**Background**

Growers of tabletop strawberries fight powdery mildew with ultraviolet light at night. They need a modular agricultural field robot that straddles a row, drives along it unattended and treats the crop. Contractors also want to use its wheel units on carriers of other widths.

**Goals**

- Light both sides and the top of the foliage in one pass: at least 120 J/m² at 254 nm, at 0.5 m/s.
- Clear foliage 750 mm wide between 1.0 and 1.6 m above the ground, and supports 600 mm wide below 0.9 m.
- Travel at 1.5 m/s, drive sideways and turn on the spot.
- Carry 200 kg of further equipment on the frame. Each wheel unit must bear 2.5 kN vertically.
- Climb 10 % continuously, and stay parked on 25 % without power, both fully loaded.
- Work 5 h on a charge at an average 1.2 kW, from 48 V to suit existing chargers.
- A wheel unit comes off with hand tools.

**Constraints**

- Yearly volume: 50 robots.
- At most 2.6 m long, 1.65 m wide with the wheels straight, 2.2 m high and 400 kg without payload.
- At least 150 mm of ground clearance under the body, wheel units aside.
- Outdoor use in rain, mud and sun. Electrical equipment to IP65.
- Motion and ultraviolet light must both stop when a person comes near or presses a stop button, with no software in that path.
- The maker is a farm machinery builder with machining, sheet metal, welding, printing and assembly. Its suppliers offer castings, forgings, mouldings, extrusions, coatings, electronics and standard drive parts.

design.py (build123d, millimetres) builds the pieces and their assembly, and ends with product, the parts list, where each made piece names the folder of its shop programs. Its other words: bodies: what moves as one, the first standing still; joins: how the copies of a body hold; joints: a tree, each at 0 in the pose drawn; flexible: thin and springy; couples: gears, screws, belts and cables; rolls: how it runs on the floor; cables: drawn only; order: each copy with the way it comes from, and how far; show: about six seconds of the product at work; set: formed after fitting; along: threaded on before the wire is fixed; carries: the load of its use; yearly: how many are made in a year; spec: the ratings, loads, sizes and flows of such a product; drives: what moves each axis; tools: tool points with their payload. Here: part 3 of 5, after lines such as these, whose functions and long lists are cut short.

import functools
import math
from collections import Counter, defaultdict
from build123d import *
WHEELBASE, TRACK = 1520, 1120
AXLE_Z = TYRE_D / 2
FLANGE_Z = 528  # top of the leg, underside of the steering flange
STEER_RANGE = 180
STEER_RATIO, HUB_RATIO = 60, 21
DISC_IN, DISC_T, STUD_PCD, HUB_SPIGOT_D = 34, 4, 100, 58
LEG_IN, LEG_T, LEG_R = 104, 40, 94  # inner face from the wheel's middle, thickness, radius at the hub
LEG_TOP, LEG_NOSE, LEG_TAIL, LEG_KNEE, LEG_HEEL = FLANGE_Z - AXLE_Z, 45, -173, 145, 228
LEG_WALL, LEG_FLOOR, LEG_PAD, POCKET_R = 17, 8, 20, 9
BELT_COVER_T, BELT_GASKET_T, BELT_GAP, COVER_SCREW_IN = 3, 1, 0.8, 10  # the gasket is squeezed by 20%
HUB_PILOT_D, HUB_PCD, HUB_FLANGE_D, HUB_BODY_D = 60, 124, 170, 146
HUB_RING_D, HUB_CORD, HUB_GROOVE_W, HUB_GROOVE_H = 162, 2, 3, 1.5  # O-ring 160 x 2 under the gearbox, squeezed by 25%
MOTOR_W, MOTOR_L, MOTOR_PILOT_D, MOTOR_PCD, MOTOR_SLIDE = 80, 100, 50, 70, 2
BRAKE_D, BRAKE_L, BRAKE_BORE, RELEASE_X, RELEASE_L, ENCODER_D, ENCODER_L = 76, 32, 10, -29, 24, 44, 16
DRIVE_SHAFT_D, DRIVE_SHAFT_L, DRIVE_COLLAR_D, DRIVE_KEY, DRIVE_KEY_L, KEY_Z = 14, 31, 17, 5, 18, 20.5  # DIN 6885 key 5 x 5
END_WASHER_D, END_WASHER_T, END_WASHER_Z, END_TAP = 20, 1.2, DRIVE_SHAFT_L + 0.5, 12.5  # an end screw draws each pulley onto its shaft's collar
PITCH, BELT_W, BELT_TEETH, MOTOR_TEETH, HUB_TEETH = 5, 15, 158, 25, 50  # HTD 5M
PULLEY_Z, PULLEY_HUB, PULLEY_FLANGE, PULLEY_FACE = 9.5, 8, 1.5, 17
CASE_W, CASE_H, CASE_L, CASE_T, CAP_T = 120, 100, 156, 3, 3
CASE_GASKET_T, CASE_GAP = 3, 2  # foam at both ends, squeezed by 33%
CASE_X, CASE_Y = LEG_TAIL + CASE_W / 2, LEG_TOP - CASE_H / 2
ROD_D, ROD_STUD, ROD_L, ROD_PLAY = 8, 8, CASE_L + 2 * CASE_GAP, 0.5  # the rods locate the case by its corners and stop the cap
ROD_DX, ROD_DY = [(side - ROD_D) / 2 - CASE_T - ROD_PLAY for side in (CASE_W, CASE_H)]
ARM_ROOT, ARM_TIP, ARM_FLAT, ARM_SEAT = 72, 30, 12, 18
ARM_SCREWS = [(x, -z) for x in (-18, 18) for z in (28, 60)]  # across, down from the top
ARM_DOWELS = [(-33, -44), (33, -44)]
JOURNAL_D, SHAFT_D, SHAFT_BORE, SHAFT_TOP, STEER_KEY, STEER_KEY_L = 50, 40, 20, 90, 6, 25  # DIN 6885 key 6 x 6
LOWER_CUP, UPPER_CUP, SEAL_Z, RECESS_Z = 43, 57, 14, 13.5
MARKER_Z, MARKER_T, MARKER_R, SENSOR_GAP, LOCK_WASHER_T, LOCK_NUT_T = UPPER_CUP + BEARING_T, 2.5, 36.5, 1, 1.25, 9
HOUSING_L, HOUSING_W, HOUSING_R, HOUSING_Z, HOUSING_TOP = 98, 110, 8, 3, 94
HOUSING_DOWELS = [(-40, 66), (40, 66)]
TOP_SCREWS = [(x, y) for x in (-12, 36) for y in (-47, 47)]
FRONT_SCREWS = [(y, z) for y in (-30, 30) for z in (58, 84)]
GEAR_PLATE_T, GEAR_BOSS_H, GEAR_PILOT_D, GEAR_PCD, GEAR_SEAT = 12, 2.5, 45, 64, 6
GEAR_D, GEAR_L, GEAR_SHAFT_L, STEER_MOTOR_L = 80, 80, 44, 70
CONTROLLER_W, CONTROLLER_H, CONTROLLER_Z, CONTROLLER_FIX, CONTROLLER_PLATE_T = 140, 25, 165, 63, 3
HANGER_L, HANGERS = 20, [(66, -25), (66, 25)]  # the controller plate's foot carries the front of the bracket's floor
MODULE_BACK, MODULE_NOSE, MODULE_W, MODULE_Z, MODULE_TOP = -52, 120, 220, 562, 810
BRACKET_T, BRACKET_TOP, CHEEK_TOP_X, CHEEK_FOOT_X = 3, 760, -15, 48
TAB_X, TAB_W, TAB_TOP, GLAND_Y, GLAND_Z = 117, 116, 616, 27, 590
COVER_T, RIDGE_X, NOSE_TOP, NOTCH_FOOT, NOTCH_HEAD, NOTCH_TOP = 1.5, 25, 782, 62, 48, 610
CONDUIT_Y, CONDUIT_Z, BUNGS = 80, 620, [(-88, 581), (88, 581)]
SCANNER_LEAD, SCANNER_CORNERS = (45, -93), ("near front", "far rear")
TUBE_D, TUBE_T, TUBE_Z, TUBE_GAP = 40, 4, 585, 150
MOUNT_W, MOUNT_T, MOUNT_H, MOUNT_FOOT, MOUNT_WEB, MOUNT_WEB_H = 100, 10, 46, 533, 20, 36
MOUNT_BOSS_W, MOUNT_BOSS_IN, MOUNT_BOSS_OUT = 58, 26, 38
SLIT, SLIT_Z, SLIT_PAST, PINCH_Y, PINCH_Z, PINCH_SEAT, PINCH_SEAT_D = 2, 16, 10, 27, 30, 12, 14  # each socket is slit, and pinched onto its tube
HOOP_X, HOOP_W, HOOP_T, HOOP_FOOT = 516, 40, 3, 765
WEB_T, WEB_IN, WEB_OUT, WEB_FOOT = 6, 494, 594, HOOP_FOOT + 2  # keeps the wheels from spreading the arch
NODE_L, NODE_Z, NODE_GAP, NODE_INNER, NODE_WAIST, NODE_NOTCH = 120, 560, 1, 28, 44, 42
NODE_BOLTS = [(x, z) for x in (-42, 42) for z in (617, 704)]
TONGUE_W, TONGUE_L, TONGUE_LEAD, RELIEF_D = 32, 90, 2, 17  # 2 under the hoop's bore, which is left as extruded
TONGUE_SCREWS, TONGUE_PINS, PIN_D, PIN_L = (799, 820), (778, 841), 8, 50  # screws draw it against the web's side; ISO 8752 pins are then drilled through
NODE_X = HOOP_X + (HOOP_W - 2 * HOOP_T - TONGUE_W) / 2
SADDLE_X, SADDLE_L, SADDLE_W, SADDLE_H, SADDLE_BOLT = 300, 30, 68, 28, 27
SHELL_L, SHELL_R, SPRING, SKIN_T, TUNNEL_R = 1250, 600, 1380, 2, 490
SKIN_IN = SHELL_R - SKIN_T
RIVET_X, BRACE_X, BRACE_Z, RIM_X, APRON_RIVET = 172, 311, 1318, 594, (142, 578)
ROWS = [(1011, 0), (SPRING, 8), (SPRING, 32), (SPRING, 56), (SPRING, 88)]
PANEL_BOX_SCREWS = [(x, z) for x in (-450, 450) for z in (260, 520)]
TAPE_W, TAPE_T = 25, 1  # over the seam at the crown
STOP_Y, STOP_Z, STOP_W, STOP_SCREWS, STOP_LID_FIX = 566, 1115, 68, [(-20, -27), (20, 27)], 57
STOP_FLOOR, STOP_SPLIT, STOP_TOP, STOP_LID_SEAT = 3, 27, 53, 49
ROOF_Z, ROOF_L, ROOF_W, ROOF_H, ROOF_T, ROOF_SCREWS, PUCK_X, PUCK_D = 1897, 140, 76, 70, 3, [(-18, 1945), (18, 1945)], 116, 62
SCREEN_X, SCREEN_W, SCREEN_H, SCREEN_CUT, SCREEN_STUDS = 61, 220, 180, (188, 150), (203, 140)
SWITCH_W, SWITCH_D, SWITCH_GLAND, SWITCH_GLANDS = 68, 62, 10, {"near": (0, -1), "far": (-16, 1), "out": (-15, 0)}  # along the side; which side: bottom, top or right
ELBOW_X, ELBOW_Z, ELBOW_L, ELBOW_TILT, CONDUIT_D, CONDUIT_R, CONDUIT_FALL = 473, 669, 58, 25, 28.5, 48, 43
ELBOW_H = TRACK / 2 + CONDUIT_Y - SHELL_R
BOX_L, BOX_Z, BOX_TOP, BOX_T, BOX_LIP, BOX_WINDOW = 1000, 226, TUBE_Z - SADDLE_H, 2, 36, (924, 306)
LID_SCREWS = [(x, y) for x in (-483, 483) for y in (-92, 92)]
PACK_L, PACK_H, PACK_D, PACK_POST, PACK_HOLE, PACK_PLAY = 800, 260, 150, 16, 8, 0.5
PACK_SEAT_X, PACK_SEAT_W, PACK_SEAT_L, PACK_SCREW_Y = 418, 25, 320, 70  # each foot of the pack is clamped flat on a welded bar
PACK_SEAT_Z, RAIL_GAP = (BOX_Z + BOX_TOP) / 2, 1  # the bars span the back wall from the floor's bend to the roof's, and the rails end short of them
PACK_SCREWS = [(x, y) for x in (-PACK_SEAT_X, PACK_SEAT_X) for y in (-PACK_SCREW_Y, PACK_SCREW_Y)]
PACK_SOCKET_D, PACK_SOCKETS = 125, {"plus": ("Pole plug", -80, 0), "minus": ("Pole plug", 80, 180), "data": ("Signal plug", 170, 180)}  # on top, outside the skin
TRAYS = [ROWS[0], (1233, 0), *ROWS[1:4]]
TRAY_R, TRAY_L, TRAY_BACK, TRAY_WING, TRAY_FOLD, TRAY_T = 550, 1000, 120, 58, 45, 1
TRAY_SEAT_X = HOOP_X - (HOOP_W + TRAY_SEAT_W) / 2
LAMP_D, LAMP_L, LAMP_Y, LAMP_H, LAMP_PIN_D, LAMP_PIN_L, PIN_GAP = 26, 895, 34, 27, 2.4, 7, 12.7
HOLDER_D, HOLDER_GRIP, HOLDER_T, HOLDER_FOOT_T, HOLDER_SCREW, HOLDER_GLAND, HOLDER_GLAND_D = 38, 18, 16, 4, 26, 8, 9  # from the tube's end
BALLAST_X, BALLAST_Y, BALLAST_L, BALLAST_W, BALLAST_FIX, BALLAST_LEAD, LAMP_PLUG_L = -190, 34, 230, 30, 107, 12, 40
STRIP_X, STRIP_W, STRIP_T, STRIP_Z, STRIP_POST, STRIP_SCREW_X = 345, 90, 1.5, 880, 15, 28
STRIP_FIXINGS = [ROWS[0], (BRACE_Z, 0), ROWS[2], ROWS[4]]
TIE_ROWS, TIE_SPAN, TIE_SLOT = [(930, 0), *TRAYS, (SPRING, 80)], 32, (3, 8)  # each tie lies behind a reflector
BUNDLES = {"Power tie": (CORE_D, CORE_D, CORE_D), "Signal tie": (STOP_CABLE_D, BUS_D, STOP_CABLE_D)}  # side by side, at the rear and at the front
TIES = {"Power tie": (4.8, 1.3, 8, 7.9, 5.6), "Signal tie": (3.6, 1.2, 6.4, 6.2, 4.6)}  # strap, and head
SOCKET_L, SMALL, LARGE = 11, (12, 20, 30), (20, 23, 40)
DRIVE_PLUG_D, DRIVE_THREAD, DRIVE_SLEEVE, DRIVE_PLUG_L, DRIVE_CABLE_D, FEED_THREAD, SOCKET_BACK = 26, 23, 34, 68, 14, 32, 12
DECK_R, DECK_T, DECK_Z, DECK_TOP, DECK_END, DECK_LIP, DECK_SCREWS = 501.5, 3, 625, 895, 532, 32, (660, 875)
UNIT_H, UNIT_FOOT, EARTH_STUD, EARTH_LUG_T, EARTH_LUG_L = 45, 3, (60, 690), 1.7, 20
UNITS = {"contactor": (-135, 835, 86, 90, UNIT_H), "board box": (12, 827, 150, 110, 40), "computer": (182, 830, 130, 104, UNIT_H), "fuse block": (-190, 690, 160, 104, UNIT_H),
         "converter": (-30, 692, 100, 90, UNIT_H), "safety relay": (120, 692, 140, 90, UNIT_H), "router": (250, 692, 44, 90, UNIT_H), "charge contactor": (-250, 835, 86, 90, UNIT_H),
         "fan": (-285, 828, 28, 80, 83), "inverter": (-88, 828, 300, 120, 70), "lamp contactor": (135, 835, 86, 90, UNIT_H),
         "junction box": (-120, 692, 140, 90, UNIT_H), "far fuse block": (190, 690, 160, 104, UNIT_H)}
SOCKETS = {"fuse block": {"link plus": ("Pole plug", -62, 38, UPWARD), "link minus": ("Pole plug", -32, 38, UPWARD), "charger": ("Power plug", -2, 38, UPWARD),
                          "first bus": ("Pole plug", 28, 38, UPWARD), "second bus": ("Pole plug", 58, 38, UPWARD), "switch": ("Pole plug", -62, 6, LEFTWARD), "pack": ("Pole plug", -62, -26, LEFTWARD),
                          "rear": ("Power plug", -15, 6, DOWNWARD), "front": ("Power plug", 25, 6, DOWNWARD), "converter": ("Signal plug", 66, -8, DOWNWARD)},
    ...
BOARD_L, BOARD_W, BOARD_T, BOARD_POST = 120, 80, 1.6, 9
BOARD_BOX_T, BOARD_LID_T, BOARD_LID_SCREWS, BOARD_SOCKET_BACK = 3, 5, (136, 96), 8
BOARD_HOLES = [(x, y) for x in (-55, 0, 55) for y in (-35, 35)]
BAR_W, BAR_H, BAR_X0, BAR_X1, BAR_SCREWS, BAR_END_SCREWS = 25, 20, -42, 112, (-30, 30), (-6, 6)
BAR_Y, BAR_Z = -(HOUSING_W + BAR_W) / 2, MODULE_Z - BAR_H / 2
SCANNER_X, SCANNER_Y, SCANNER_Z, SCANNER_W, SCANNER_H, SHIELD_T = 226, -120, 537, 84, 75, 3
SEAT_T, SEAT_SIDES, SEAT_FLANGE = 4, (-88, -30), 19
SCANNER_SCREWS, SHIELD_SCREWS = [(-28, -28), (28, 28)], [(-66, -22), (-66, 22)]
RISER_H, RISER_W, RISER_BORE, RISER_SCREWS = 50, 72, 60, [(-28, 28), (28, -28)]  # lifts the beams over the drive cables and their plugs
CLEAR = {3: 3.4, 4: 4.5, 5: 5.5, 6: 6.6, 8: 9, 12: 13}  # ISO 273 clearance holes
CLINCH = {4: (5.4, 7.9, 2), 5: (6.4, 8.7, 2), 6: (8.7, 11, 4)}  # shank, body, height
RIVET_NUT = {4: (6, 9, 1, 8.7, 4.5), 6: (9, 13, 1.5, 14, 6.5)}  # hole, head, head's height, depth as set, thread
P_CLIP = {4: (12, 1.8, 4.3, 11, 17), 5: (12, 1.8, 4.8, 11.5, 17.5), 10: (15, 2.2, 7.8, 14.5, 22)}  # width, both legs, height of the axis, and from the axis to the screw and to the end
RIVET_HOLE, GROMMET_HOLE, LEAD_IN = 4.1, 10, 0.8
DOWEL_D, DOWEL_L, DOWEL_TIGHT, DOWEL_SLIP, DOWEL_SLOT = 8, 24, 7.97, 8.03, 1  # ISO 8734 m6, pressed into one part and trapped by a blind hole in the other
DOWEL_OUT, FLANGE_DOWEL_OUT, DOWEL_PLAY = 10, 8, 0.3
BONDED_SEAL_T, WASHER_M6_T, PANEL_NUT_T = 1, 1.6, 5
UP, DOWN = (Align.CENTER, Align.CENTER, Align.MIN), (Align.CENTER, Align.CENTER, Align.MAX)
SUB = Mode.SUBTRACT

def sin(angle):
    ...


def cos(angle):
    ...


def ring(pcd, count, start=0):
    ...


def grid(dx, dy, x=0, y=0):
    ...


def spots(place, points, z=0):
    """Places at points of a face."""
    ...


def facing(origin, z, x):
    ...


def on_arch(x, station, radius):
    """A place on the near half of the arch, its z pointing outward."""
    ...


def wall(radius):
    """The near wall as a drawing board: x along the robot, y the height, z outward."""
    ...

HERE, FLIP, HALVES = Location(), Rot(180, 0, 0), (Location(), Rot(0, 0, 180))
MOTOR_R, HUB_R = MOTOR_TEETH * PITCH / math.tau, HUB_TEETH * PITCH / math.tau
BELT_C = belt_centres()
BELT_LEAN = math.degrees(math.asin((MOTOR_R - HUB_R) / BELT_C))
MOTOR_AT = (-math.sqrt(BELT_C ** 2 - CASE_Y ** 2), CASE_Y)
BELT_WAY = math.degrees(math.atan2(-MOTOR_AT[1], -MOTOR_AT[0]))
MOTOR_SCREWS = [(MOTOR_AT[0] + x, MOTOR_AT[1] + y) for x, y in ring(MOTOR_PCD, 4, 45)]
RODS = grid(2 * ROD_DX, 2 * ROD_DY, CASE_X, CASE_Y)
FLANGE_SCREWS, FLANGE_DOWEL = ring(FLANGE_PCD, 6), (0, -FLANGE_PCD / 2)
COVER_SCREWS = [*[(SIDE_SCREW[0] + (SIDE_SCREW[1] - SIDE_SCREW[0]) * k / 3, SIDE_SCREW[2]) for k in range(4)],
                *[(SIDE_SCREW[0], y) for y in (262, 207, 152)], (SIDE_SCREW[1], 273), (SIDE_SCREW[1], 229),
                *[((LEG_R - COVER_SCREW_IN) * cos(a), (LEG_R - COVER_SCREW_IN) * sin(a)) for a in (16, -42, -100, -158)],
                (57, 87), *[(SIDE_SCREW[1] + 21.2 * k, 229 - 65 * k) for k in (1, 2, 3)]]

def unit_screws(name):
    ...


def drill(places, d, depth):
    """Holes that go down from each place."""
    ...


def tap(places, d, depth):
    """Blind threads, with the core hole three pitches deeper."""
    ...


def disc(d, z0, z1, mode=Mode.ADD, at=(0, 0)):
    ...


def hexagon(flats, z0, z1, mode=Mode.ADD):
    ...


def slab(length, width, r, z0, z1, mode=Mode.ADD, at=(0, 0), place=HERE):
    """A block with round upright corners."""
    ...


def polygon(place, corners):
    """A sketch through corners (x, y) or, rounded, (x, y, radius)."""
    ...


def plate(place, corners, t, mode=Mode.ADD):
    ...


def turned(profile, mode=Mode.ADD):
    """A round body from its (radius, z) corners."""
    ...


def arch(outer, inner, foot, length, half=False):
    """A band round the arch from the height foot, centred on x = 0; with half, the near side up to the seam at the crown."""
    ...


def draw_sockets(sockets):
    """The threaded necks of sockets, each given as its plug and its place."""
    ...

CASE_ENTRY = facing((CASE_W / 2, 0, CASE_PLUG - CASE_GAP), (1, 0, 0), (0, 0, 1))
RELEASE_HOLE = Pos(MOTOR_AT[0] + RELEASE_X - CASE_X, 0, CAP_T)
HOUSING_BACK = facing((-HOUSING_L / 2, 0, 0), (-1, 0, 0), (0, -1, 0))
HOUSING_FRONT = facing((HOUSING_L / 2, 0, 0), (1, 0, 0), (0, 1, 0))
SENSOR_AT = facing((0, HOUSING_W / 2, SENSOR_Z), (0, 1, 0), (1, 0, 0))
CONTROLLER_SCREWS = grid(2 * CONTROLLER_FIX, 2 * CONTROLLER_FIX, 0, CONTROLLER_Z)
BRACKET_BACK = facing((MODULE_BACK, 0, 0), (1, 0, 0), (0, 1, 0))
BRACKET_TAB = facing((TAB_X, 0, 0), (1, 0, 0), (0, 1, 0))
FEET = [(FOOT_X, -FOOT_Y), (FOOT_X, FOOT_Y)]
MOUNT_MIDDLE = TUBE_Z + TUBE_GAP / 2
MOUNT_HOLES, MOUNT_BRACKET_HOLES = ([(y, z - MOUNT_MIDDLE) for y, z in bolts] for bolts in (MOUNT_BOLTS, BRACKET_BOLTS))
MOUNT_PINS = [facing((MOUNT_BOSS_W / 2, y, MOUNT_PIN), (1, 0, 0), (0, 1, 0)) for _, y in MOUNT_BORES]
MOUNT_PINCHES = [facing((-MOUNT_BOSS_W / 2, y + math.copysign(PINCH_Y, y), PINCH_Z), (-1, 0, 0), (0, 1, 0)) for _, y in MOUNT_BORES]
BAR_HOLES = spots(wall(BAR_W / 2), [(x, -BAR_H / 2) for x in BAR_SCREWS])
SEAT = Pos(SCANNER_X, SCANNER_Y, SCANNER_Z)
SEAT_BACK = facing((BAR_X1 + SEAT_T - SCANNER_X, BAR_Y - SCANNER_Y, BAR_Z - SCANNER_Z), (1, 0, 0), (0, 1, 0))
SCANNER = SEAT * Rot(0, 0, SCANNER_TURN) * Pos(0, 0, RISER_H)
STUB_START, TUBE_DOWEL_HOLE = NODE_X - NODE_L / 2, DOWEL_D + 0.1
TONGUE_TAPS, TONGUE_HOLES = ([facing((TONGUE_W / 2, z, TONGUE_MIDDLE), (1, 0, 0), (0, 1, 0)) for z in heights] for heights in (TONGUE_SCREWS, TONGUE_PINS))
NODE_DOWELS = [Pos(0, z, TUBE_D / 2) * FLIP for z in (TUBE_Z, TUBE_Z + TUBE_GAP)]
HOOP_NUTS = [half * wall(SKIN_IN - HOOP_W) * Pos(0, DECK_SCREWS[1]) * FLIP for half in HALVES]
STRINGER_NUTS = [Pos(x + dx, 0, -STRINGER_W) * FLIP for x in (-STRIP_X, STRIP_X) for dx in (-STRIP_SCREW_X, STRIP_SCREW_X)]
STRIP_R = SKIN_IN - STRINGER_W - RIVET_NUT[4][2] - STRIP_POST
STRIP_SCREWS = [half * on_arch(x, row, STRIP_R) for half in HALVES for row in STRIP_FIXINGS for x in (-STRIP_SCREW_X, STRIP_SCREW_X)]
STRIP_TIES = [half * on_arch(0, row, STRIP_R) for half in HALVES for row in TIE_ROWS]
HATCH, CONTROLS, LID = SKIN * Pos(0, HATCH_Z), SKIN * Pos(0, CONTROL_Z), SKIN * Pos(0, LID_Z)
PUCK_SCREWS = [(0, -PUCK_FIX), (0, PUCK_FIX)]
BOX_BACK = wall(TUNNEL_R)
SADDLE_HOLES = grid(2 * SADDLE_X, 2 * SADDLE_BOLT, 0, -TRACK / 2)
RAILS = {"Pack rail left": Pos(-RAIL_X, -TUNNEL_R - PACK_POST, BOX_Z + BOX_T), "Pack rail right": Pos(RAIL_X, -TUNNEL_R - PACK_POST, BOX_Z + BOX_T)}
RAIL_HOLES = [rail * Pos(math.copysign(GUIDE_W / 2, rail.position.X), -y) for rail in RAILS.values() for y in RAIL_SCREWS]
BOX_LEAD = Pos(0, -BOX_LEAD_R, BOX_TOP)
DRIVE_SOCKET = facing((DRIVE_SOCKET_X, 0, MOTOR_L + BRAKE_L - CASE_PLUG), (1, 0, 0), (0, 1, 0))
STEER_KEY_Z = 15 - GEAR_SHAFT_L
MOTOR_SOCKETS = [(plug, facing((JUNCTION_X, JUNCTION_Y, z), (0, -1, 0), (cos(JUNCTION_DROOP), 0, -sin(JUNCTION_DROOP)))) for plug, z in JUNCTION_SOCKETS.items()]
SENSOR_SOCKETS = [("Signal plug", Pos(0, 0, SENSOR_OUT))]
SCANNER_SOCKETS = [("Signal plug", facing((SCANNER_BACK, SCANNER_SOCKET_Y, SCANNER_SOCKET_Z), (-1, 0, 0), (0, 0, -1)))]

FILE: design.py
SOCKET_NECK = BRACKET_T + PANEL_NUT_T


def panel_socket(d, flange_d, plug_d):
    """It comes on the controller's leads, and is put through the bracket from inside."""
    with BuildPart() as socket:
        disc(plug_d, -SOCKET_NECK - SOCKET_L, 0)
        disc(d, -SOCKET_NECK, SOCKET_BACK)
        disc(flange_d, 0, 3)
    return socket.part


def blanking_plug(d, flats):
    with BuildPart() as plug:
        disc(d, -9, 0)
        hexagon(flats, 0, 4)
        disc(0.8 * flats, 4, 6)
    return plug.part


def panel_nut(d, flats):
    with BuildPart() as nut:
        hexagon(flats, 0, PANEL_NUT_T)
        disc(d, 0, PANEL_NUT_T, SUB)
    return nut.part


CONDUIT_START = (ELBOW_X + ELBOW_L * cos(ELBOW_TILT), ELBOW_Z + ELBOW_L * sin(ELBOW_TILT))
CONDUIT_RUN = (CONDUIT_START[1] - CONDUIT_Z - CONDUIT_R * (cos(ELBOW_TILT) + 1 - 2 * cos(CONDUIT_FALL))) / sin(CONDUIT_FALL)
FITTING_L = WHEELBASE / 2 + MODULE_BACK - CONDUIT_START[0] - CONDUIT_R * (sin(ELBOW_TILT) + 2 * sin(CONDUIT_FALL)) - CONDUIT_RUN * cos(CONDUIT_FALL)
CONDUIT_BORE, CONDUIT_WALL, CONDUIT_GRIP, FEED_CAVITY, ELBOW_R = 20, 0.8, 12, 18, 22


def conduit_path():
    with BuildLine() as path:
        first = PolarLine((-CONDUIT_GRIP * cos(ELBOW_TILT), -CONDUIT_GRIP * sin(ELBOW_TILT)), CONDUIT_GRIP, ELBOW_TILT)
        crest = JernArc(first @ 1, first % 1, CONDUIT_R, -ELBOW_TILT - CONDUIT_FALL)
        fall = PolarLine(crest @ 1, CONDUIT_RUN, -CONDUIT_FALL)
        dip = JernArc(fall @ 1, fall % 1, CONDUIT_R, CONDUIT_FALL)
        PolarLine(dip @ 1, CONDUIT_GRIP, 0)
    return path.wire()


def make_conduit():
    path = conduit_path()
    ribs = round(path.length / 7)
    with BuildPart() as conduit:
        with BuildSketch(Plane(path @ 0, z_dir=path % 0)):
            Circle(CONDUIT_D / 2 - 2)
            Circle(CONDUIT_D / 2 - 2 - CONDUIT_WALL, mode=SUB)
        sweep(path=path)
        for inset, mode in ((0, Mode.ADD), (CONDUIT_WALL, SUB)):
            with BuildSketch(*[Plane(path @ ((k + 0.5) / ribs), z_dir=path % ((k + 0.5) / ribs)) for k in range(ribs)]):
                Circle(CONDUIT_D / 2 - inset)
                Circle(CONDUIT_D / 2 - 2 - (2 * CONDUIT_WALL if inset else CONDUIT_WALL / 2), mode=SUB)
            extrude(amount=2 - inset, both=True, mode=mode)
    return conduit.part


def make_conduit_elbow():
    mouth = facing((ELBOW_L, 0, ELBOW_H), (1, 0, 0), (0, 1, 0))
    with BuildPart() as elbow:
        with BuildLine(Plane.XZ) as path:
            FilletPolyline((0, -9), (0, ELBOW_H), (ELBOW_L, ELBOW_H), radius=ELBOW_R)
        with BuildSketch(Plane.XY.offset(-9)):
            Circle(12.5)
        sweep(path=path.wire())
        turned([(0, 0), (19, 0), (19, 5), (16, 7), (16, ELBOW_H - ELBOW_R - 2), (0, ELBOW_H - ELBOW_R - 2)])
        slab(35, 35, 17, -22, 0, place=mouth)
        with BuildSketch(Plane.XY.offset(-9)):
            Circle(CONDUIT_BORE / 2)
        sweep(path=path.wire(), mode=SUB)
        drill([mouth], CONDUIT_D, CONDUIT_GRIP)
    return elbow.part


def make_conduit_fitting():  # the plug of everything that goes to a corner; z = 0 is the face of its socket's nut
    length, r = FITTING_L - PANEL_NUT_T, FEED_THREAD / 2
    with BuildPart() as fitting:
        turned([(0, SOCKET_L), (r, SOCKET_L), (r, 1), (r + 3, 1), (r + 3, 13, 1), (17.5, 13), (17.5, length, 2), (0, length)])
        disc(CONDUIT_BORE, length - FEED_CAVITY, length, SUB)
        drill([Pos(0, 0, length)], CONDUIT_D, CONDUIT_GRIP)
    return fitting.part


def grommet(hole, bore, panel, lip=2):
    r, inner = hole / 2, bore / 2
    with BuildPart() as part:
        turned([(inner, lip), (r + 2, lip), (r + 2, 0), (r, 0), (r, -panel), (r + 1, -panel), (r, -panel - 2), (inner, -panel - 2)])
    return part.part


def make_seam_tape():
    with BuildPart() as tape:
        arch(SHELL_R + TAPE_T, SHELL_R, SPRING - 1, SHELL_L)
        slab(SHELL_L + 2, TAPE_W, 0, SPRING, SPRING + 2 * SHELL_R, Mode.INTERSECT)
    return tape.part


STOP_LID_SCREWS = grid(STOP_LID_FIX, STOP_LID_FIX)


def make_stop_base():  # screwed on from inside, so that it can be changed from the front
    with BuildPart() as base:
        slab(STOP_W, STOP_W, 6, 0, STOP_SPLIT)
        for turn in (HERE, Rot(0, 0, 90)):
            slab(49, 63, 2, STOP_FLOOR, STOP_SPLIT, SUB, place=turn)
        disc(GROMMET_HOLE + 6, 0, STOP_FLOOR, SUB)
        drill(spots(HERE, STOP_SCREWS, STOP_FLOOR), CLEAR[4], STOP_FLOOR)
        tap(spots(HERE, STOP_LID_SCREWS, STOP_SPLIT), 3, 10)
    return base.part


def make_stop_lid():
    with BuildPart() as lid:
        slab(STOP_W, STOP_W, 6, STOP_SPLIT, STOP_TOP)
        turned([(20.5, STOP_TOP), (31, STOP_TOP), (31, STOP_TOP + 9), (29, STOP_TOP + 9), (24, 80), (20.5, 80)])  # collar and guard
        drill(spots(HERE, STOP_LID_SCREWS, STOP_TOP), CLEAR[3], STOP_TOP - STOP_SPLIT)
        drill(spots(HERE, STOP_LID_SCREWS, STOP_TOP), 6.2, STOP_TOP - STOP_LID_SEAT)
    return lid.part


def make_stop_head():
    with BuildPart() as head:
        turned([(0, STOP_TOP), (14, STOP_TOP), (14, 73), (20, 73), (20, 93, 7), (0, 93)])
    return head.part


def make_satellite_antenna():
    with BuildPart() as puck:
        turned([(0, 0), (22, 0), (22, 12), (PUCK_D / 2, 14), (PUCK_D / 2, 35, 8), (0, 35)])
        tap([Pos(x, y) * FLIP for x, y in PUCK_SCREWS], 4, 9)
    return puck.part


def make_radio_antenna():
    with BuildPart() as aerial:
        with BuildSketch():
            SlotOverall(148, 44, rotation=90)
        extrude(amount=18)
        fillet(aerial.edges().group_by(Axis.Z)[-1], 10)
        disc(16, -12, 0)
    return aerial.part


LANYARD_EYE, CHARGE_BODY_R = 31, 17


def make_charge_socket():
    with BuildPart() as socket:
        turned([(0, -35), (CHARGE_BODY_R, -35), (CHARGE_BODY_R, -10), (20, -10), (20, 0), (26, 0), (26, 4), (22, 4), (22, 8), (27, 8), (27, 28, 3), (6, 28), (6, 32), (0, 32)])
        with Locations((0, 0, 18)):
            with PolarLocations(29, 10):  # grip flutes of the cap
                Cylinder(4, 20, mode=SUB)
        slab(10, 14, 4, 0, 4, at=(0, -LANYARD_EYE + 3))  # for the cap's lanyard
    return socket.part


def switch_gland(name):
    along, side = SWITCH_GLANDS[name]
    depth = DECK_R + UNIT_H + LARGE[1] - SHELL_R
    return facing((along, side * SWITCH_W / 2, depth), (0, side, 0), (1, 0, 0)) if side else facing((SWITCH_W / 2, along, depth), (1, 0, 0), (0, 1, 0))


def make_main_switch():
    with BuildPart() as switch:
        slab(SWITCH_W, SWITCH_W, 6, -SWITCH_D, -SKIN_T)
        disc(22, -SKIN_T, 7)
        slab(6, 6, 0, 7, 20)
        with Locations(*map(switch_gland, SWITCH_GLANDS)):
            Cylinder(11, SWITCH_GLAND, align=UP)
    return switch.part


def make_main_switch_plate():
    with BuildPart() as plate_:
        slab(64, 64, 5, 0, 8)
        disc(22, 0, 8, SUB)
    return plate_.part


def make_main_switch_knob():
    with BuildPart() as knob:
        disc(40, 8.5, 15)
        slab(12, 52, 5, 15, 32)
        slab(5.94, 5.94, 0, 8.5, 20, SUB)
    return knob.part


def make_touch_screen():
    with BuildPart() as screen:
        slab(SCREEN_W, SCREEN_H, 10, 0, 10)
        chamfer(screen.edges().group_by(Axis.Z)[-1], 3)
        slab(162, 122, 0, 6, 10, SUB)
        slab(SCREEN_CUT[0] - 1, SCREEN_CUT[1] - 1, 3, -30, 0)
        for stud in grid(*SCREEN_STUDS):
            disc(4, -10, 0, at=stud)
    return screen.part


def make_screen_glass():
    with BuildPart() as glass:
        slab(159, 119, 0, 6, 8)
    return glass.part


def make_push_button():
    with BuildPart() as button:
        turned([(0, -36), (11, -36), (11, 0), (17, 0), (17, 8, 2), (12, 8), (12, 3), (0, 3)])
    return button.part


def make_push_button_cap():
    with BuildPart() as cap:
        turned([(0, 3), (11.8, 3), (11.8, 8, 1), (0, 8)])
    return cap.part


def make_mode_selector():
    with BuildPart() as selector:
        turned([(0, -30), (8, -30), (8, 0), (13, 0), (13, 9, 2), (0, 9)])
        slab(6, 22, 2, 9, 19)
    return selector.part


def make_panel_screw():
    with BuildPart() as screw:
        turned([(0, -10), (2.4, -10), (3, -9.4), (3, 0), (13, 0), (13, 2), (11, 4), (8, 4), (8, 7, 1), (0, 7)])
        slab(20, 2, 0, 4.5, 7, SUB)
    return screw.part


# ======== Bought parts: lamps, packs and units

def make_lamp():
    with BuildPart() as lamp:
        disc(LAMP_D, -LAMP_L / 2, LAMP_L / 2)
        for y in (-PIN_GAP / 2, PIN_GAP / 2):
            disc(LAMP_PIN_D, -LAMP_L / 2 - LAMP_PIN_L, LAMP_L / 2 + LAMP_PIN_L, at=(0, y))
    return lamp.part


def make_lamp_holder():  # a closed cap: its ring seals on the tube's sleeve, and its lead leaves by a gland; the tube ends at x = 0
    mouth = facing((-HOLDER_GRIP, 0, LAMP_H), (-1, 0, 0), (0, 1, 0))
    with BuildPart() as holder:
        with Locations(mouth):
            Cylinder(HOLDER_D / 2, HOLDER_GRIP + HOLDER_T, align=DOWN)
        slab(HOLDER_T, 20, 0, 0, LAMP_H, at=(HOLDER_T / 2, 0))
        slab(HOLDER_SCREW + 7, 20, 3, 0, HOLDER_FOOT_T, at=((HOLDER_SCREW + 7) / 2, 0))
        disc(HOLDER_GLAND_D, -TRAY_T - 3, 0, at=(HOLDER_GLAND, 0))
        drill([mouth], LAMP_D, HOLDER_GRIP)
        drill(spots(mouth, [(-PIN_GAP / 2, 0), (PIN_GAP / 2, 0)]), LAMP_PIN_D + 0.1, HOLDER_GRIP + LAMP_PIN_L + 1)
        drill([Pos(HOLDER_SCREW, 0, HOLDER_FOOT_T)], CLEAR[4], HOLDER_FOOT_T)
    return holder.part


BALLAST_SOCKETS = [("Signal plug", facing((0, way * BALLAST_W / 2, BALLAST_LEAD), (0, way, 0), (1, 0, 0))) for way in (-1, 1)]


def make_ballast():
    with BuildPart() as ballast:
        slab(BALLAST_L, BALLAST_W, 3, 0, 2)
        slab(BALLAST_L - 36, BALLAST_W, 0, 2, 21)
        draw_sockets(BALLAST_SOCKETS)
        drill(spots(HERE, [(-BALLAST_FIX, 0), (BALLAST_FIX, 0)], 2), RIVET_HOLE, 2)
    return ballast.part


PACK_PLUGS = {name: (plug, facing((x, PACK_H / 2, PACK_SOCKET_D), (0, 1, 0), (cos(heading), 0, 0))) for name, (plug, x, heading) in PACK_SOCKETS.items()}


def make_battery_pack():
    with BuildPart() as pack:
        slab(PACK_L, PACK_H, 10, 0, PACK_D)
        chamfer(pack.edges().group_by(Axis.Z)[-1], 1.5)
        slab(PACK_L + 60, 170, 8, 0, 4)
        drill(spots(HERE, PACK_SCREWS, 4), PACK_HOLE, 4)
        for way in (-1, 1):  # grips
            slab(30, 110, 12, PACK_D - 25, PACK_D, SUB, (way * (PACK_L / 2 - 40), 0))
        draw_sockets(PACK_PLUGS.values())
    return pack.part


def unit_sockets(name, face=UNIT_H):
    return {socket: (plug, Pos(x, y, face) * Rot(0, 0, heading)) for socket, (plug, x, y, heading) in SOCKETS.get(name, {}).items()}


def unit_case(name, height):
    """A case with a foot at each end."""
    x, z, length, width, _ = UNITS[name]
    slab(length + 26, width, 3, 0, UNIT_FOOT)
    slab(length, width, 3, UNIT_FOOT, height)
    drill(spots(Pos(-x, -z), unit_screws(name), UNIT_FOOT), CLEAR[4], UNIT_FOOT)


def boxed_unit(name, finned=False):
    """A cased unit whose sockets face the hatch."""
    _, _, length, width, height = UNITS[name]
    with BuildPart() as unit:
        unit_case(name, UNIT_H)
        if finned:
            with Locations((0, 0, UNIT_H)):
                with GridLocations(10, 1, round(length / 10) - 8, 1):
                    Box(4, width, height - UNIT_H, align=UP)
        draw_sockets(unit_sockets(name).values())
    return unit.part


BOARD_X, BOARD_Z, BOARD_BOX_L, BOARD_BOX_W, BOARD_BOX_H = UNITS["board box"]


def make_board_box():
    t = BOARD_BOX_T
    with BuildPart() as box:
        unit_case("board box", BOARD_BOX_H)
        slab(BOARD_BOX_L - 2 * t, BOARD_BOX_W - 2 * t, 0, t, BOARD_BOX_H, SUB)
        for corner in grid(*BOARD_LID_SCREWS):
            slab(10, 10, 2, t, BOARD_BOX_H, at=corner)
        for hole in BOARD_HOLES:
            disc(7, t, BOARD_POST, at=hole)
        tap(spots(HERE, BOARD_HOLES, BOARD_POST), 3, 6)
        tap(spots(HERE, grid(*BOARD_LID_SCREWS), BOARD_BOX_H), 4, 10)
    return box.part


def make_board_box_lid():  # its seal is moulded in, and left out
    with BuildPart() as lid:
        slab(BOARD_BOX_L, BOARD_BOX_W, 3, 0, BOARD_LID_T)
        draw_sockets(unit_sockets("board box", BOARD_LID_T).values())
        with Locations(*[place for _, place in unit_sockets("board box", 0).values()]):
            Cylinder(7, BOARD_SOCKET_BACK, align=DOWN)
        drill(spots(HERE, grid(*BOARD_LID_SCREWS), BOARD_LID_T), CLEAR[4], BOARD_LID_T)
    return lid.part


def make_earth_lug():
    with BuildPart() as lug:
        with BuildSketch():
            with Locations((0, 3)):
                SlotCenterToCenter(6, 8.5, rotation=90)
            Circle(2.65, mode=SUB)
        extrude(amount=EARTH_LUG_T)
        with Locations((0, EARTH_LUG_L - 7.75, 2.4)):
            Cylinder(2.4, 7, rotation=(90, 0, 0))
    return lug.part


def make_fan():  # it blows along the inverter's case
    _, _, length, width, height = UNITS["fan"]
    face = facing((length / 2, 0, height - width / 2), (1, 0, 0), (0, 1, 0))
    with BuildPart() as fan:
        unit_case("fan", height)
        with BuildSketch(Plane(face)) as grille:
            for r in (35, 27, 19):
                Circle(r + 3)
                Circle(r - 3, mode=SUB)
            Rectangle(width, 3, mode=SUB)
            Rectangle(3, width, mode=SUB)
        extrude(grille.sketch, -length, mode=SUB)
    return fan.part


# ======== Fasteners

def cap_screw(d, length):  # ISO 4762
    head, socket = {3: (5.5, 2.5), 4: (7, 3), 5: (8.5, 4), 6: (10, 5), 8: (13, 6)}[d]
    with BuildPart() as screw:
        turned([(0, -length), (0.4 * d, -length), (d / 2, 0.1 * d - length), (d / 2, 0), (head / 2, 0), (head / 2, 0.9 * d), (0.45 * head, d), (0, d)])
        hexagon(socket, 0.45 * d, d, SUB)
    return screw.part


def button_screw(d, length):  # ISO 7380
    head, high, socket = {4: (7.6, 2.2, 2.5), 5: (9.5, 2.75, 3), 6: (10.5, 3.3, 4)}[d]
    with BuildPart() as screw:
        with BuildSketch(Plane.XZ):
            with BuildLine():
                Polyline((0.25 * head, high), (0, high), (0, -length), (0.4 * d, -length), (d / 2, 0.1 * d - length), (d / 2, 0), (head / 2, 0), (head / 2, 0.15 * high))
                RadiusArc((head / 2, 0.15 * high), (0.25 * head, high), -0.6 * head)
            make_face()
        revolve(axis=Axis.Z)
        hexagon(socket, 0.4 * high, high, SUB)
    return screw.part


def nut(d):  # ISO 7040 with its insert
    flats, high, top = {4: (7, 3.2, 5), 5: (8, 4.7, 6.2), 6: (10, 5.2, 7), 8: (13, 6.8, 9.2), 12: (18, 10.8, 14.4)}[d]
    with BuildPart() as part:
        hexagon(flats, 0, high)
        disc(0.92 * flats, 0, top)
        disc(d, 0, top, SUB)
    return part.part


def sleeve(outer, bore, length):
    with BuildPart() as part:
        disc(outer, 0, length)
        disc(bore, 0, length, SUB)
    return part.part


def clinch_nut(d):
    shank, body, high = CLINCH[d]
    with BuildPart() as part:
        turned([(d / 2, -0.9), (shank / 2, -0.9), (shank / 2, 0), (body / 2, 0), (body / 2, high), (d / 2, high)])
    return part.part


def make_dowel():  # ISO 8734
    with BuildPart() as pin:
        disc(DOWEL_D, -DOWEL_L, 0)
        chamfer(pin.edges().filter_by(GeomType.CIRCLE), 0.6)
    return pin.part


def make_spring_pin():  # ISO 8752, as driven; its slot lies in the line of the load
    with BuildPart() as pin:
        disc(PIN_D, -PIN_L, 0)
        chamfer(pin.edges().filter_by(GeomType.CIRCLE), 0.75)
        disc(PIN_D - 3, -PIN_L, 0, SUB)
        slab(1, PIN_D, 0, -PIN_L, 0, SUB, (0, -PIN_D / 2))
    return pin.part


def blind_rivet(grip):  # ISO 15973, as set
    with BuildPart() as rivet:
        turned([(0, 1.7), (1.4, 1.7), (3, 1.3), (4.2, 0.6), (4.2, 0), (2, 0), (2, -grip), (2.9, -grip - 1), (2.9, -grip - 2), (2.1, -grip - 4), (0, -grip - 4)])
    return rivet.part


def rivet_nut(d, wall_t):  # as set
    hole, head, high, deep, threaded = RIVET_NUT[d]
    r, neck, collar, back = hole / 2, d / 2 + 0.15, hole / 2 + 0.2 * d, -wall_t - 0.1
    with BuildPart() as part:
        turned([(neck, high), (head / 2, high), (head / 2, 0), (r, 0), (r, back), (collar, back - 0.3), (collar, back - 1.5), (r, back - 2), (r, -deep), (d / 2, -deep),
                (d / 2, threaded - deep), (neck, threaded - deep)])
    return part.part


def make_strip_liner():
    with BuildPart() as liner:
        arch(STRIP_R + TAPE_T, STRIP_R, STRIP_Z, TAPE_W)
    return liner.part


def cable_tie(name):  # drawn tight round its bundle, with the strip's outer face at z = 0
    (d, middle, _), (width, t, head_l, head_w, head_h) = BUNDLES[name], TIES[name]
    half, top, (run, rise) = TIE_SPAN / 2, TAPE_T + d, ((TIE_SPAN - d - middle) / 2, TAPE_T + d / 2)
    slope = math.atan2(rise, run) + math.asin(d / 2 / math.hypot(run, rise))
    shoulder = half - top / math.tan(slope)
    inside = polygon(Plane.XZ.location, [(-half, -STRIP_T), (half, -STRIP_T), (half, 0), (shoulder, top, d / 2), (-shoulder, top, d / 2), (-half, 0)])
    with BuildPart() as tie:
        extrude(offset(inside, t, mode=Mode.PRIVATE), width / 2, both=True)
        extrude(inside, width / 2, both=True, mode=SUB)
        slab(head_l, head_w, t, -STRIP_T - head_h, -STRIP_T)
    return tie.part


def p_clip(size, screw, cable_d):  # band and rubber as one, drawn closed on its cable, which runs along y
    width, legs, axis, to_screw, end = P_CLIP[size]
    with BuildPart() as clip:
        plate(HERE, [(0, -width / 2), (end, -width / 2, 0.4 * width), (end, width / 2, 0.4 * width), (0, width / 2)], legs)
        with Locations(Pos(0, 0, axis) * Rot(90, 0, 0)):
            Cylinder(axis - 0.1, width)
            Cylinder(cable_d / 2, width, mode=SUB)
        drill([Pos(to_screw, 0, legs)], screw + 0.4, legs)
    return clip.part


# ======== Where each copy stands, what joins it, and how it goes in

places, stands, bodies, joins = defaultdict(list), {}, defaultdict(list, frame=[]), []
joints, couples, drives, wheels = [], [], [], []


def put(piece, *where, body="frame"):
    """Places copies of a piece, and gives their names."""
    names = [f"{piece}-{len(places[piece]) + k + 1}" for k in range(len(where))]
    places[piece] += where
    bodies[body] += names
    stands.update(zip(names, where))
    return names


def join(copies, other, how):
    joins.extend([copy, other[0], how] for copy in copies)


def point(place, x=0, y=0, z=0):
    return [round(v, 3) for v in (place * Pos(x, y, z)).position]


def way(place, x=0, y=0, z=1):
    return [round(v, 5) + 0 for v in (place * Pos(x, y, z)).position - place.position]


def first(copies):
    return [{"put": copies}]


def fit(copies, come_from, travel):
    return [{"put": copies, "from": come_from, "travel": travel}]


def axial(copies, travel=30, side=1):
    """Steps for copies that each come in along their own z."""
    alike = defaultdict(list)
    for copy in copies:
        alike[tuple(way(stands[copy], z=side))].append(copy)
    return [{"put": names, "from": list(direction), "travel": travel} for direction, names in alike.items()]


def aside(name, steps, come_from, travel):
    """A group that is built aside, and then put in."""
    return [{"group": name, "steps": steps}, {"put": ["@" + name], "from": come_from, "travel": travel}]


def inserts(piece, host, where, side=1, how="press", body="frame"):
    """Nuts, dowels and grommets that sit tight in a hole."""
    copies = put(piece, *where, body=body)
    join(copies, host, how)
    return axial(copies, 20, side)


def with_nut(piece, nut_piece, place, wall_t, neck=12):
    """A fitting through a wall, and its nut behind."""
    return axial(put(piece, place), 45) + axial(put(nut_piece, place * Pos(0, 0, -wall_t) * FLIP), neck)


def plugged(sockets, on):
    """The plugs for the sockets of a piece that stands at on."""
    return axial([put(plug, on * place)[0] for plug, place in sockets], SOCKET_L + 1)


def nearest(piece, copy):
    return [min((c for c in stands if c.startswith(piece + "-")), key=lambda c: (stands[c].position - stands[copy].position).length)]


def bolted(bolt, nut_piece, where, grip, travel, room=30):
    return axial(put(bolt, *where), travel) + axial(put(nut_piece, *[p * Pos(0, 0, -grip) * FLIP for p in where]), room)

def steering_module(name, corner, hand):
    """Steps that build the part of a corner above the flange."""
    leg, rotor, up, down, ahead = f"{name} leg", f"{name} steering rotor", [0, 0, 1], [0, 0, -1], way(corner, 1, 0, 0)
    base = corner * Pos(0, 0, FLANGE_Z)
    housing, shaft = put("Steering housing", base), put("Steering shaft", base, body=leg)
    steps = first(housing)
    for place in (base * Pos(0, 0, LOWER_CUP) * FLIP, base * Pos(0, 0, UPPER_CUP)):
        cup, cone = put("Bearing cup", place), put("Bearing cone", place, body=leg)
        join(cup, housing, "press")
        steps += axial(cup + cone, 45)
    seal = put("Shaft seal", base * Pos(0, 0, SEAL_Z))
    join(seal, housing, "press")
    steps += fit(seal, down, 25) + fit(shaft, down, 95)
    for piece, z in (("Homing marker", 0), ("Lock washer", MARKER_T), ("Lock nut", MARKER_T + LOCK_WASHER_T)):  # the bearings are packed with grease, and the nut sets them
        steps += axial(put(piece, base * Pos(0, 0, MARKER_Z + z), body=leg))
    steps += axial(put("Homing sensor", base * SENSOR_AT))

    lid = Pos(0, 0, HOUSING_TOP + GEAR_PLATE_T)
    on_gearbox = base * lid * Pos(0, 0, GEAR_L)
    output, motor, armature = put("Steering gearbox output", base * lid, body=leg), put("Steering motor", on_gearbox), put("Steering rotor", on_gearbox, body=rotor)
    gear = first(put("Steering gearbox", base * lid) + output + motor + armature + put("Steering encoder", on_gearbox * Pos(0, 0, STEER_MOTOR_L) * FLIP))
    gear += fit(put("Gearbox plate", base * Pos(0, 0, HOUSING_TOP)), down, 60)
    gear += axial(put("Cap screw M6x16", *[p * FLIP for p in spots(base * lid, ring(GEAR_PCD, 4, 45), -GEAR_SEAT)]))
    gear += axial(put("Key 6x6x25", base * lid * facing((SHAFT_BORE / 2 - 0.6 * STEER_KEY, 0, STEER_KEY_Z), (1, 0, 0), (0, 1, 0)), body=leg), 10)
    steps += aside(f"{name} gear motor", gear, up, 50) + axial(put("Cap screw M6x25", *spots(base * lid, TOP_SCREWS)))

    front = base * HOUSING_FRONT * Pos(0, 0, CONTROLLER_PLATE_T)
    carrier = put("Controller plate", base * HOUSING_FRONT)
    nuts = inserts("Clinch nut M4", carrier, [p * FLIP for p in spots(base * HOUSING_FRONT, CONTROLLER_SCREWS)])
    nuts += inserts("Clinch nut M5", carrier, spots(corner, HANGERS, MODULE_Z + BRACKET_T + CONTROLLER_PLATE_T))
    steps += aside(f"{name} controller plate", first(carrier) + nuts, ahead, 30) + axial(put("Button screw M5x12", *spots(front, FRONT_SCREWS)))
    steps += axial(put("Motor controller", front * Pos(0, CONTROLLER_Z))) + axial(put("Button screw M4x10", *spots(front, CONTROLLER_SCREWS, 4)))

    tray = put("Steering bracket", corner)
    bracket = first(tray) + inserts("Lead grommet" if name in SCANNER_CORNERS else "Blind grommet", tray, [corner * Pos(*SCANNER_LEAD, MODULE_Z + BRACKET_T)])
    bracket += inserts("Blind grommet", tray, [p * FLIP for p in spots(corner * BRACKET_BACK, BUNGS)])
    drive_socket = corner * BRACKET_TAB * Pos(-hand * GLAND_Y, GLAND_Z)
    bracket += with_nut("Drive socket", "Lock nut M25", drive_socket * Pos(0, 0, -BRACKET_T) * FLIP, BRACKET_T, 20)
    bracket += with_nut("Breather plug", "Lock nut M25", corner * BRACKET_TAB * Pos(hand * GLAND_Y, GLAND_Z), BRACKET_T)
    bracket += with_nut("Feed socket", "Lock nut M32", corner * BRACKET_BACK * Pos(hand * CONDUIT_Y, CONDUIT_Z, BRACKET_T), BRACKET_T, 20)
    bracket += with_nut("Blanking plug", "Lock nut M32", corner * BRACKET_BACK * Pos(-hand * CONDUIT_Y, CONDUIT_Z) * FLIP, BRACKET_T)
    steps += aside(f"{name} bracket", bracket, down, 240) + axial(put("Button screw M5x10", *[p * FLIP for p in spots(corner, HANGERS, MODULE_Z)]), 15)
    steps += plugged(MOTOR_SOCKETS, on_gearbox) + plugged(SENSOR_SOCKETS, base * SENSOR_AT)
    steps += inserts("Dowel", housing, spots(base * HOUSING_BACK, HOUSING_DOWELS, DOWEL_OUT))
    behind = corner * facing((MODULE_BACK, 0, MOUNT_MIDDLE), (-1, 0, 0), (0, -1, 0))
    mount = put("Corner mount", behind)
    steps += axial(mount) + axial(put("Cap screw M8x30", *spots(behind, MOUNT_HOLES, MOUNT_T)), 35)
    steps += bolted("Cap screw M8x25", "Nut M8", spots(behind, MOUNT_BRACKET_HOLES, MOUNT_T), MOUNT_T + BRACKET_T, 30, 14)

    if name in SCANNER_CORNERS:
        bar, scanner = corner * Pos(0, BAR_Y, MODULE_Z), corner * SCANNER
        steps += fit(put("Scanner bar", bar), down, 30) + axial(put("Cap screw M8x40", *[bar * p for p in BAR_HOLES]), 45)
        steps += fit(put("Scanner seat", corner * SEAT), ahead, 30) + axial(put("Button screw M5x12", *spots(corner * SEAT * SEAT_BACK, [(y, 0) for y in BAR_END_SCREWS])))
        foot = scanner * Pos(0, 0, -RISER_H)
        raised = first(put("Laser scanner", scanner)) + axial(put("Scanner riser", foot), 20, -1)
        raised += axial(put("Button screw M4x10", *[p * FLIP for p in spots(scanner, SCANNER_SCREWS, -SEAT_T)]), 60)
        steps += aside(f"{name} scanner", raised, up, 40) + axial(put("Button screw M4x10", *[p * FLIP for p in spots(foot, RISER_SCREWS, -SEAT_T)]))
        steps += axial(put("Scanner shield", scanner * Pos(0, 0, SCANNER_H))) + axial(put("Button screw M4x10", *spots(scanner, SHIELD_SCREWS, SCANNER_H + SHIELD_T)))
        steps += plugged(SCANNER_SOCKETS, scanner)

    cover = put("Steering cover", corner)
    steps += aside(f"{name} cover", first(cover) + inserts("Clinch nut M5", cover, spots(corner, FEET, MODULE_Z + BRACKET_T + COVER_T)), up, 260)
    steps += axial(put("Button screw M5x10", *[p * FLIP for p in spots(corner, FEET, MODULE_Z)]), 15) + axial(put("Drive plug", drive_socket * Pos(0, 0, PANEL_NUT_T)), SOCKET_L + 1)

    joints.append({"name": f"{name} steering", "type": "hinge", "on": "frame", "moves": leg, "at": point(base), "axis": up, "range": [-STEER_RANGE, STEER_RANGE]})
    joints.append({"name": rotor, "type": "hinge", "on": "frame", "moves": rotor, "at": point(on_gearbox), "axis": up})
    couples.append({"follows": rotor, "drive": f"{name} steering", "ratio": STEER_RATIO, "between": armature + output, "unit": True})
    drives.append({"joint": f"{name} steering", "by": motor + armature, "rated": 60, "peak": 110, "speed": 90})
    return steps, mount


def onto_tubes(mount, hand):
    """Steps that make a corner fast: the pinch screws carry the load, and the cross bolts only keep it from coming off."""
    at = stands[mount[0]]
    for tube in ("Side tube", "Stub tube"):
        join(mount, nearest(tube, mount[0]), "clamp")
    outer_side = [at * pin * (HERE if hand < 0 else Pos(0, 0, -MOUNT_BOSS_W) * FLIP) for pin in MOUNT_PINS]
    return axial(put("Cap screw M8x40", *[at * p * Pos(0, 0, -PINCH_SEAT) for p in MOUNT_PINCHES]), 160) + bolted("Cap screw M8x70", "Nut M8", outer_side, MOUNT_BOSS_W, 75)


def leg_face(corner, hand):
    """The leg's inner face at the axle, z pointing away from the wheel."""
    return corner * facing((0, hand * LEG_IN, AXLE_Z), (0, hand, 0), (-hand, 0, 0))


def drive_module(name, corner, hand):
    """Steps that hang the leg and its wheel under the flange."""
    leg, wheel, pinion, rotor = f"{name} leg", f"{name} wheel", f"{name} hub input", f"{name} drive rotor"
    handed = Rot(0, 0, 90 + 90 * hand)
    face, arm_at = leg_face(corner, hand), corner * Pos(0, 0, FLANGE_Z) * handed
    outward, inward = way(face), way(face, z=-1)
    on_leg = lambda points, z=0: spots(face, [(-hand * x, y) for x, y in points], z)
    carry = lambda piece, *where: put(piece, *where, body=leg)

    body, arm = carry("Leg right" if hand < 0 else "Leg left", face), carry("Leg arm", arm_at)
    steps = first(arm) + inserts("Dowel", arm, [*on_leg([(x, LEG_TOP + y) for x, y in ARM_DOWELS], DOWEL_OUT), arm_at * Pos(*FLANGE_DOWEL, FLANGE_DOWEL_OUT)], body=leg) + fit(body, outward, 20)
    for piece, z in (("Bonded seal", 0), ("Cap screw M8x35", BONDED_SEAL_T)):
        steps += axial(carry(piece, *on_leg([(x, LEG_TOP + y) for x, y in ARM_SCREWS], LEG_PAD + z)), 60)
    steps += axial(carry("Hub O-ring", face * Pos(0, 0, HUB_GROOVE_H - HUB_CORD / 2)), 10, -1)

    motor_at = on_leg([MOTOR_AT])[0]
    belt_at = motor_at * Rot(0, 0, BELT_WAY if hand < 0 else 180 - BELT_WAY)
    small = belt_at * Rot(0, 0, 90 - BELT_LEAN + 180 / MOTOR_TEETH)
    large = belt_at * Pos(BELT_C, 0) * Rot(0, 0, 90 - BELT_LEAN + math.degrees((BELT_C * cos(BELT_LEAN) % PITCH - PITCH / 2) / HUB_R))
    sun, output = put("Hub gearbox input", large, body=pinion), put("Hub gearbox output", face, body=wheel)
    steps += fit(carry("Hub gearbox", face) + sun + output, inward, 45) + axial(carry("Cap screw M8x20", *on_leg(ring(HUB_PCD, 6), LEG_FLOOR)), 55)
    motor, armature = carry("Drive motor", motor_at), put("Drive rotor", small, body=rotor)
    brake_at = motor_at * handed * Pos(0, 0, -MOTOR_L)
    encoder_at = brake_at * Pos(0, 0, -BRAKE_L)
    steps += fit(motor + armature + carry("Drive brake", brake_at) + carry("Drive encoder", encoder_at), inward, 45)
    steps += axial(carry("Washer M5", *on_leg(MOTOR_SCREWS, LEG_FLOOR)), 35) + axial(carry("Cap screw M5x16", *on_leg(MOTOR_SCREWS, LEG_FLOOR + 1)), 50)
    pulleys = []
    for size, shaft, turns in (("Motor", small, rotor), ("Hub", large, pinion)):
        steps += axial(put("Key 5x5x18", shaft * facing((DRIVE_SHAFT_D / 2 - 0.6 * DRIVE_KEY, 0, KEY_Z), (1, 0, 0), (0, 1, 0)), body=turns), 5)
        pulleys += put(f"{size} pulley", shaft * Pos(0, 0, PULLEY_Z), body=turns)
        steps += fit(pulleys[-1:], outward, 35)
        for piece, z in (("End washer", 0), ("Button screw M5x12", END_WASHER_T)):
            steps += axial(put(piece, shaft * Pos(0, 0, END_WASHER_Z + z), body=turns), 20)
    belt = carry("Belt", belt_at * Pos(0, 0, PULLEY_Z + PULLEY_HUB + PULLEY_FLANGE + PULLEY_FACE / 2))
    steps += [{"put": belt, "in_place": "wound"}]  # endless: looped over the motor's pulley and slid onto the hub's, which has no flanges
    lying = lambda z, t: face * Pos(0, 0, z) * (HERE if hand < 0 else Pos(0, 0, t) * Rot(0, 180, 0))
    steps += fit(carry("Belt gasket", lying(LEG_T, BELT_GASKET_T)), outward, 10) + fit(carry("Belt cover", lying(LEG_T + BELT_GAP, BELT_COVER_T)), outward, 10)
    steps += axial(carry("Button screw M5x16", *on_leg(COVER_SCREWS, LEG_T + BELT_GAP + BELT_COVER_T)), 20)
    steps += axial(carry("Tie rod", *[p * FLIP for p in on_leg(RODS)]), 170)
    steps = aside(f"{name} leg", steps, [0, 0, -1], 30) + axial(carry("Cap screw M8x30", *[p * FLIP for p in spots(arm_at, FLANGE_SCREWS, -ARM_SEAT)]), 65)

    case = on_leg([(CASE_X, CASE_Y)])[0] * FLIP * handed
    tube = case * Pos(0, 0, CASE_GAP)
    steps += axial(carry("Case gasket", case), 170)
    shell = carry("Motor case", tube)
    steps += aside(f"{name} motor case", first(shell) + inserts("Case grommet", shell, [tube * CASE_ENTRY], body=leg), inward, 170)
    steps += axial(carry("Drive plug", encoder_at * DRIVE_SOCKET), SOCKET_L + 4)
    cap = carry("Motor cap", case * Pos(0, 0, ROD_L))
    steps += axial(carry("Case gasket", case * Pos(0, 0, ROD_L - CASE_GASKET_T))) + axial(cap) + inserts("Blind grommet", cap, [case * Pos(0, 0, ROD_L) * RELEASE_HOLE], body=leg)
    steps += axial(carry("Button screw M5x12", *spots(case, grid(2 * ROD_DX, 2 * ROD_DY), ROD_L + CAP_T)))

    middle = face * Pos(0, 0, -LEG_IN)
    rim, tyre = put("Rim", middle, body=wheel), put("Tyre", Pos(point(middle)) * Rot(90, 0, 0), body=wheel)
    join(tyre, rim, "press")  # the beads are stretched onto their seats
    steps += fit(rim + tyre, inward, 180) + axial(put("Wheel nut", *[p * FLIP for p in spots(middle, ring(STUD_PCD, 4, 45), -DISC_IN - DISC_T)], body=wheel), 45)

    axle = [0, 1, 0]
    joints.append({"name": f"{name} drive", "type": "hinge", "on": leg, "moves": wheel, "at": point(middle), "axis": axle})
    joints.append({"name": pinion, "type": "hinge", "on": leg, "moves": pinion, "at": point(face), "axis": axle})
    joints.append({"name": rotor, "type": "hinge", "on": leg, "moves": rotor, "at": point(motor_at), "axis": axle})
    couples.append({"follows": pinion, "drive": f"{name} drive", "ratio": HUB_RATIO, "between": sun + output, "unit": True})
    couples.append({"follows": rotor, "drive": pinion, "between": pulleys, "belt": belt[0]})
    drives.append({"joint": f"{name} drive", "by": motor + armature, "rated": 60, "peak": 150, "speed": 430, "brake": True})
    wheels.append([f"{name} drive", tyre[0]])
    return steps


def tray_place(half, row):
    return half * on_arch(0, row, TRAY_R) * FLIP


CROWN = tray_place(HERE, (SPRING, 90))


def arch_weldment():
    hoops = [put("Hoop", Pos(x, 0, 0)) for x in (-HOOP_X, HOOP_X)]
    rows = [(half, row) for half in HALVES for row in [*ROWS, (BRACE_Z, 0)]]
    stringers = put("Stringer", *[half * on_arch(0, row, SKIN_IN) for half, row in rows])
    for hoop in hoops:
        join(stringers, hoop, "weld")  # TIG
    steps = first(hoops[0]) + fit(stringers, [1, 0, 0], 20) + fit(hoops[1], [1, 0, 0], 20)
    for hoop, side in zip(hoops, (-1, 1)):
        web = put("Hoop web", Pos(side * (HOOP_X + (HOOP_W + WEB_T) / 2), 0, 0))
        join(web, hoop, "weld")  # TIG stitches along both edges
        seats = put("Tray seat", *[Pos(side * TRAY_SEAT_X, 0) * p for p in [CROWN, *(tray_place(half, row) for half in HALVES for row in TRAYS)]])
        join(seats, hoop, "weld")  # TIG
        steps += fit(web, [side, 0, 0], 20) + fit(seats, [-side, 0, 0], 20)
    for hoop in hoops:
        steps += inserts("Rivet nut M6", hoop, [stands[hoop[0]] * p for p in HOOP_NUTS], how="crimp")
    for stringer in (s for s, (_, row) in zip(stringers, rows) if row in STRIP_FIXINGS):
        steps += inserts("Rivet nut M4", [stringer], [stands[stringer] * p for p in STRINGER_NUTS], how="crimp")
    return steps


def cable_strip(tie, x):
    """Its cables are tied onto it on the bench, and it is lifted into the arch with them."""
    at, height = Pos(x, 0), SPRING + SKIN_IN - HOOP_FOOT
    strip, liner, ties = put("Cable strip", at), put("Strip liner", at), put(tie, *[at * p for p in STRIP_TIES])
    join(liner, strip, "glue")
    join(ties, strip, "tie")
    steps = aside(f"cable strip with {tie.lower()}s", first(strip) + fit(liner, [0, 0, 1], height) + [{"put": ties, "in_place": "tied"}], [0, 0, -1], height)
    for side in (-1, 1):
        steps += fit(put("Spacer 4x15", *[at * p for p in STRIP_SCREWS if side * p.position.X > 0]), [side, 0, 0], 30)
    return steps + axial(put("Button screw M4x30", *[at * p * Pos(0, 0, -STRIP_T) * FLIP for p in STRIP_SCREWS]), 35)


def side_frame(name, half):
    """Clamps, tubes and battery box of one side; gives the steps."""
    nodes, inward, steps = spots(half * wall(TRACK / 2), [(-NODE_X, 0), (NODE_X, 0)]), way(half, 0, 1, 0), []
    for k, (node, turn) in enumerate(zip(nodes, (Pos(0, 0, -TONGUE_W) * FLIP, HERE)), 1):
        clamp, on_web = put("Frame clamp outer", node), turn * Pos(0, 0, HOOP_T + WEB_T)
        steps += aside(f"{name} clamp {k}", first(clamp) + inserts("Dowel", clamp, [node * p * Pos(0, 0, DOWEL_OUT) for p in NODE_DOWELS]), [0, 0, -1], TONGUE_L + 10)
        steps += axial(put("Cap screw M8x35", *[node * p * on_web for p in TONGUE_TAPS]), 40)
        pins = put("Spring pin", *[node * p * on_web * Pos(0, 0, (PIN_L - HOOP_W - WEB_T) / 2) for p in TONGUE_HOLES])
        join(pins, clamp, "press")
        steps += axial(pins, PIN_L + 5)
    stubs = [half * Pos(0, -TRACK / 2, TUBE_Z + TUBE_GAP) * turn * Pos(STUB_START, 0) for turn in HALVES]
    steps += fit(put("Side tube", half * Pos(0, -TRACK / 2, TUBE_Z)) + put("Stub tube", *stubs), inward, 30) + fit(put("Frame clamp inner", *nodes), inward, 30)
    steps += axial(put("Cap screw M8x45", *[p * FLIP for node in nodes for p in spots(node, NODE_BOLTS, -NODE_GAP / 2 - NODE_INNER)]), 50)
    saddles = spots(half, [(-SADDLE_X, -TRACK / 2), (SADDLE_X, -TRACK / 2)], TUBE_Z)
    steps += axial(put("Tube saddle", *saddles)) + axial(put("Tube saddle", *[p * FLIP for p in saddles]))
    box, seats = put("Battery box", half), put("Pack seat", *spots(half * BOX_BACK, [(-PACK_SEAT_X, PACK_SEAT_Z), (PACK_SEAT_X, PACK_SEAT_Z)], BOX_T))
    join(seats, box, "weld")  # TIG stitches down both sides, right to the ends, with both seats screwed to one fixture
    fitted = first(box) + axial(seats, 120)
    for x, y in LID_SCREWS:
        clinched = put("Clinch nut M6", half * LID * Pos(x, y, -SKIN_T - BOX_T) * FLIP)
        join(clinched, box, "press")
        fitted += [{"put": clinched, "path": [way(half, 0, 15, 0), way(half, math.copysign(50, -x), 0, 0), way(half, 0, -60, 0)]}]
    fitted += inserts("Clinch nut M5", box, spots(half * BOX_BACK, PANEL_BOX_SCREWS, BOX_T))
    fitted += inserts("Grommet", box, [half * BOX_LEAD])
    fitted += fit([put(piece, half * at)[0] for piece, at in RAILS.items()], way(half, 0, -1, 0), 100)
    fitted += axial(put("Button screw M5x16", *[half * p * Pos(0, 0, -BOX_T) * FLIP for p in RAIL_HOLES]), 20)
    steps += aside(f"{name} battery box", fitted, [0, 0, -1], 60)
    return steps + bolted("Cap screw M6x70", "Nut M6", spots(half, SADDLE_HOLES, TUBE_Z + SADDLE_H), 2 * SADDLE_H + BOX_T, 75)
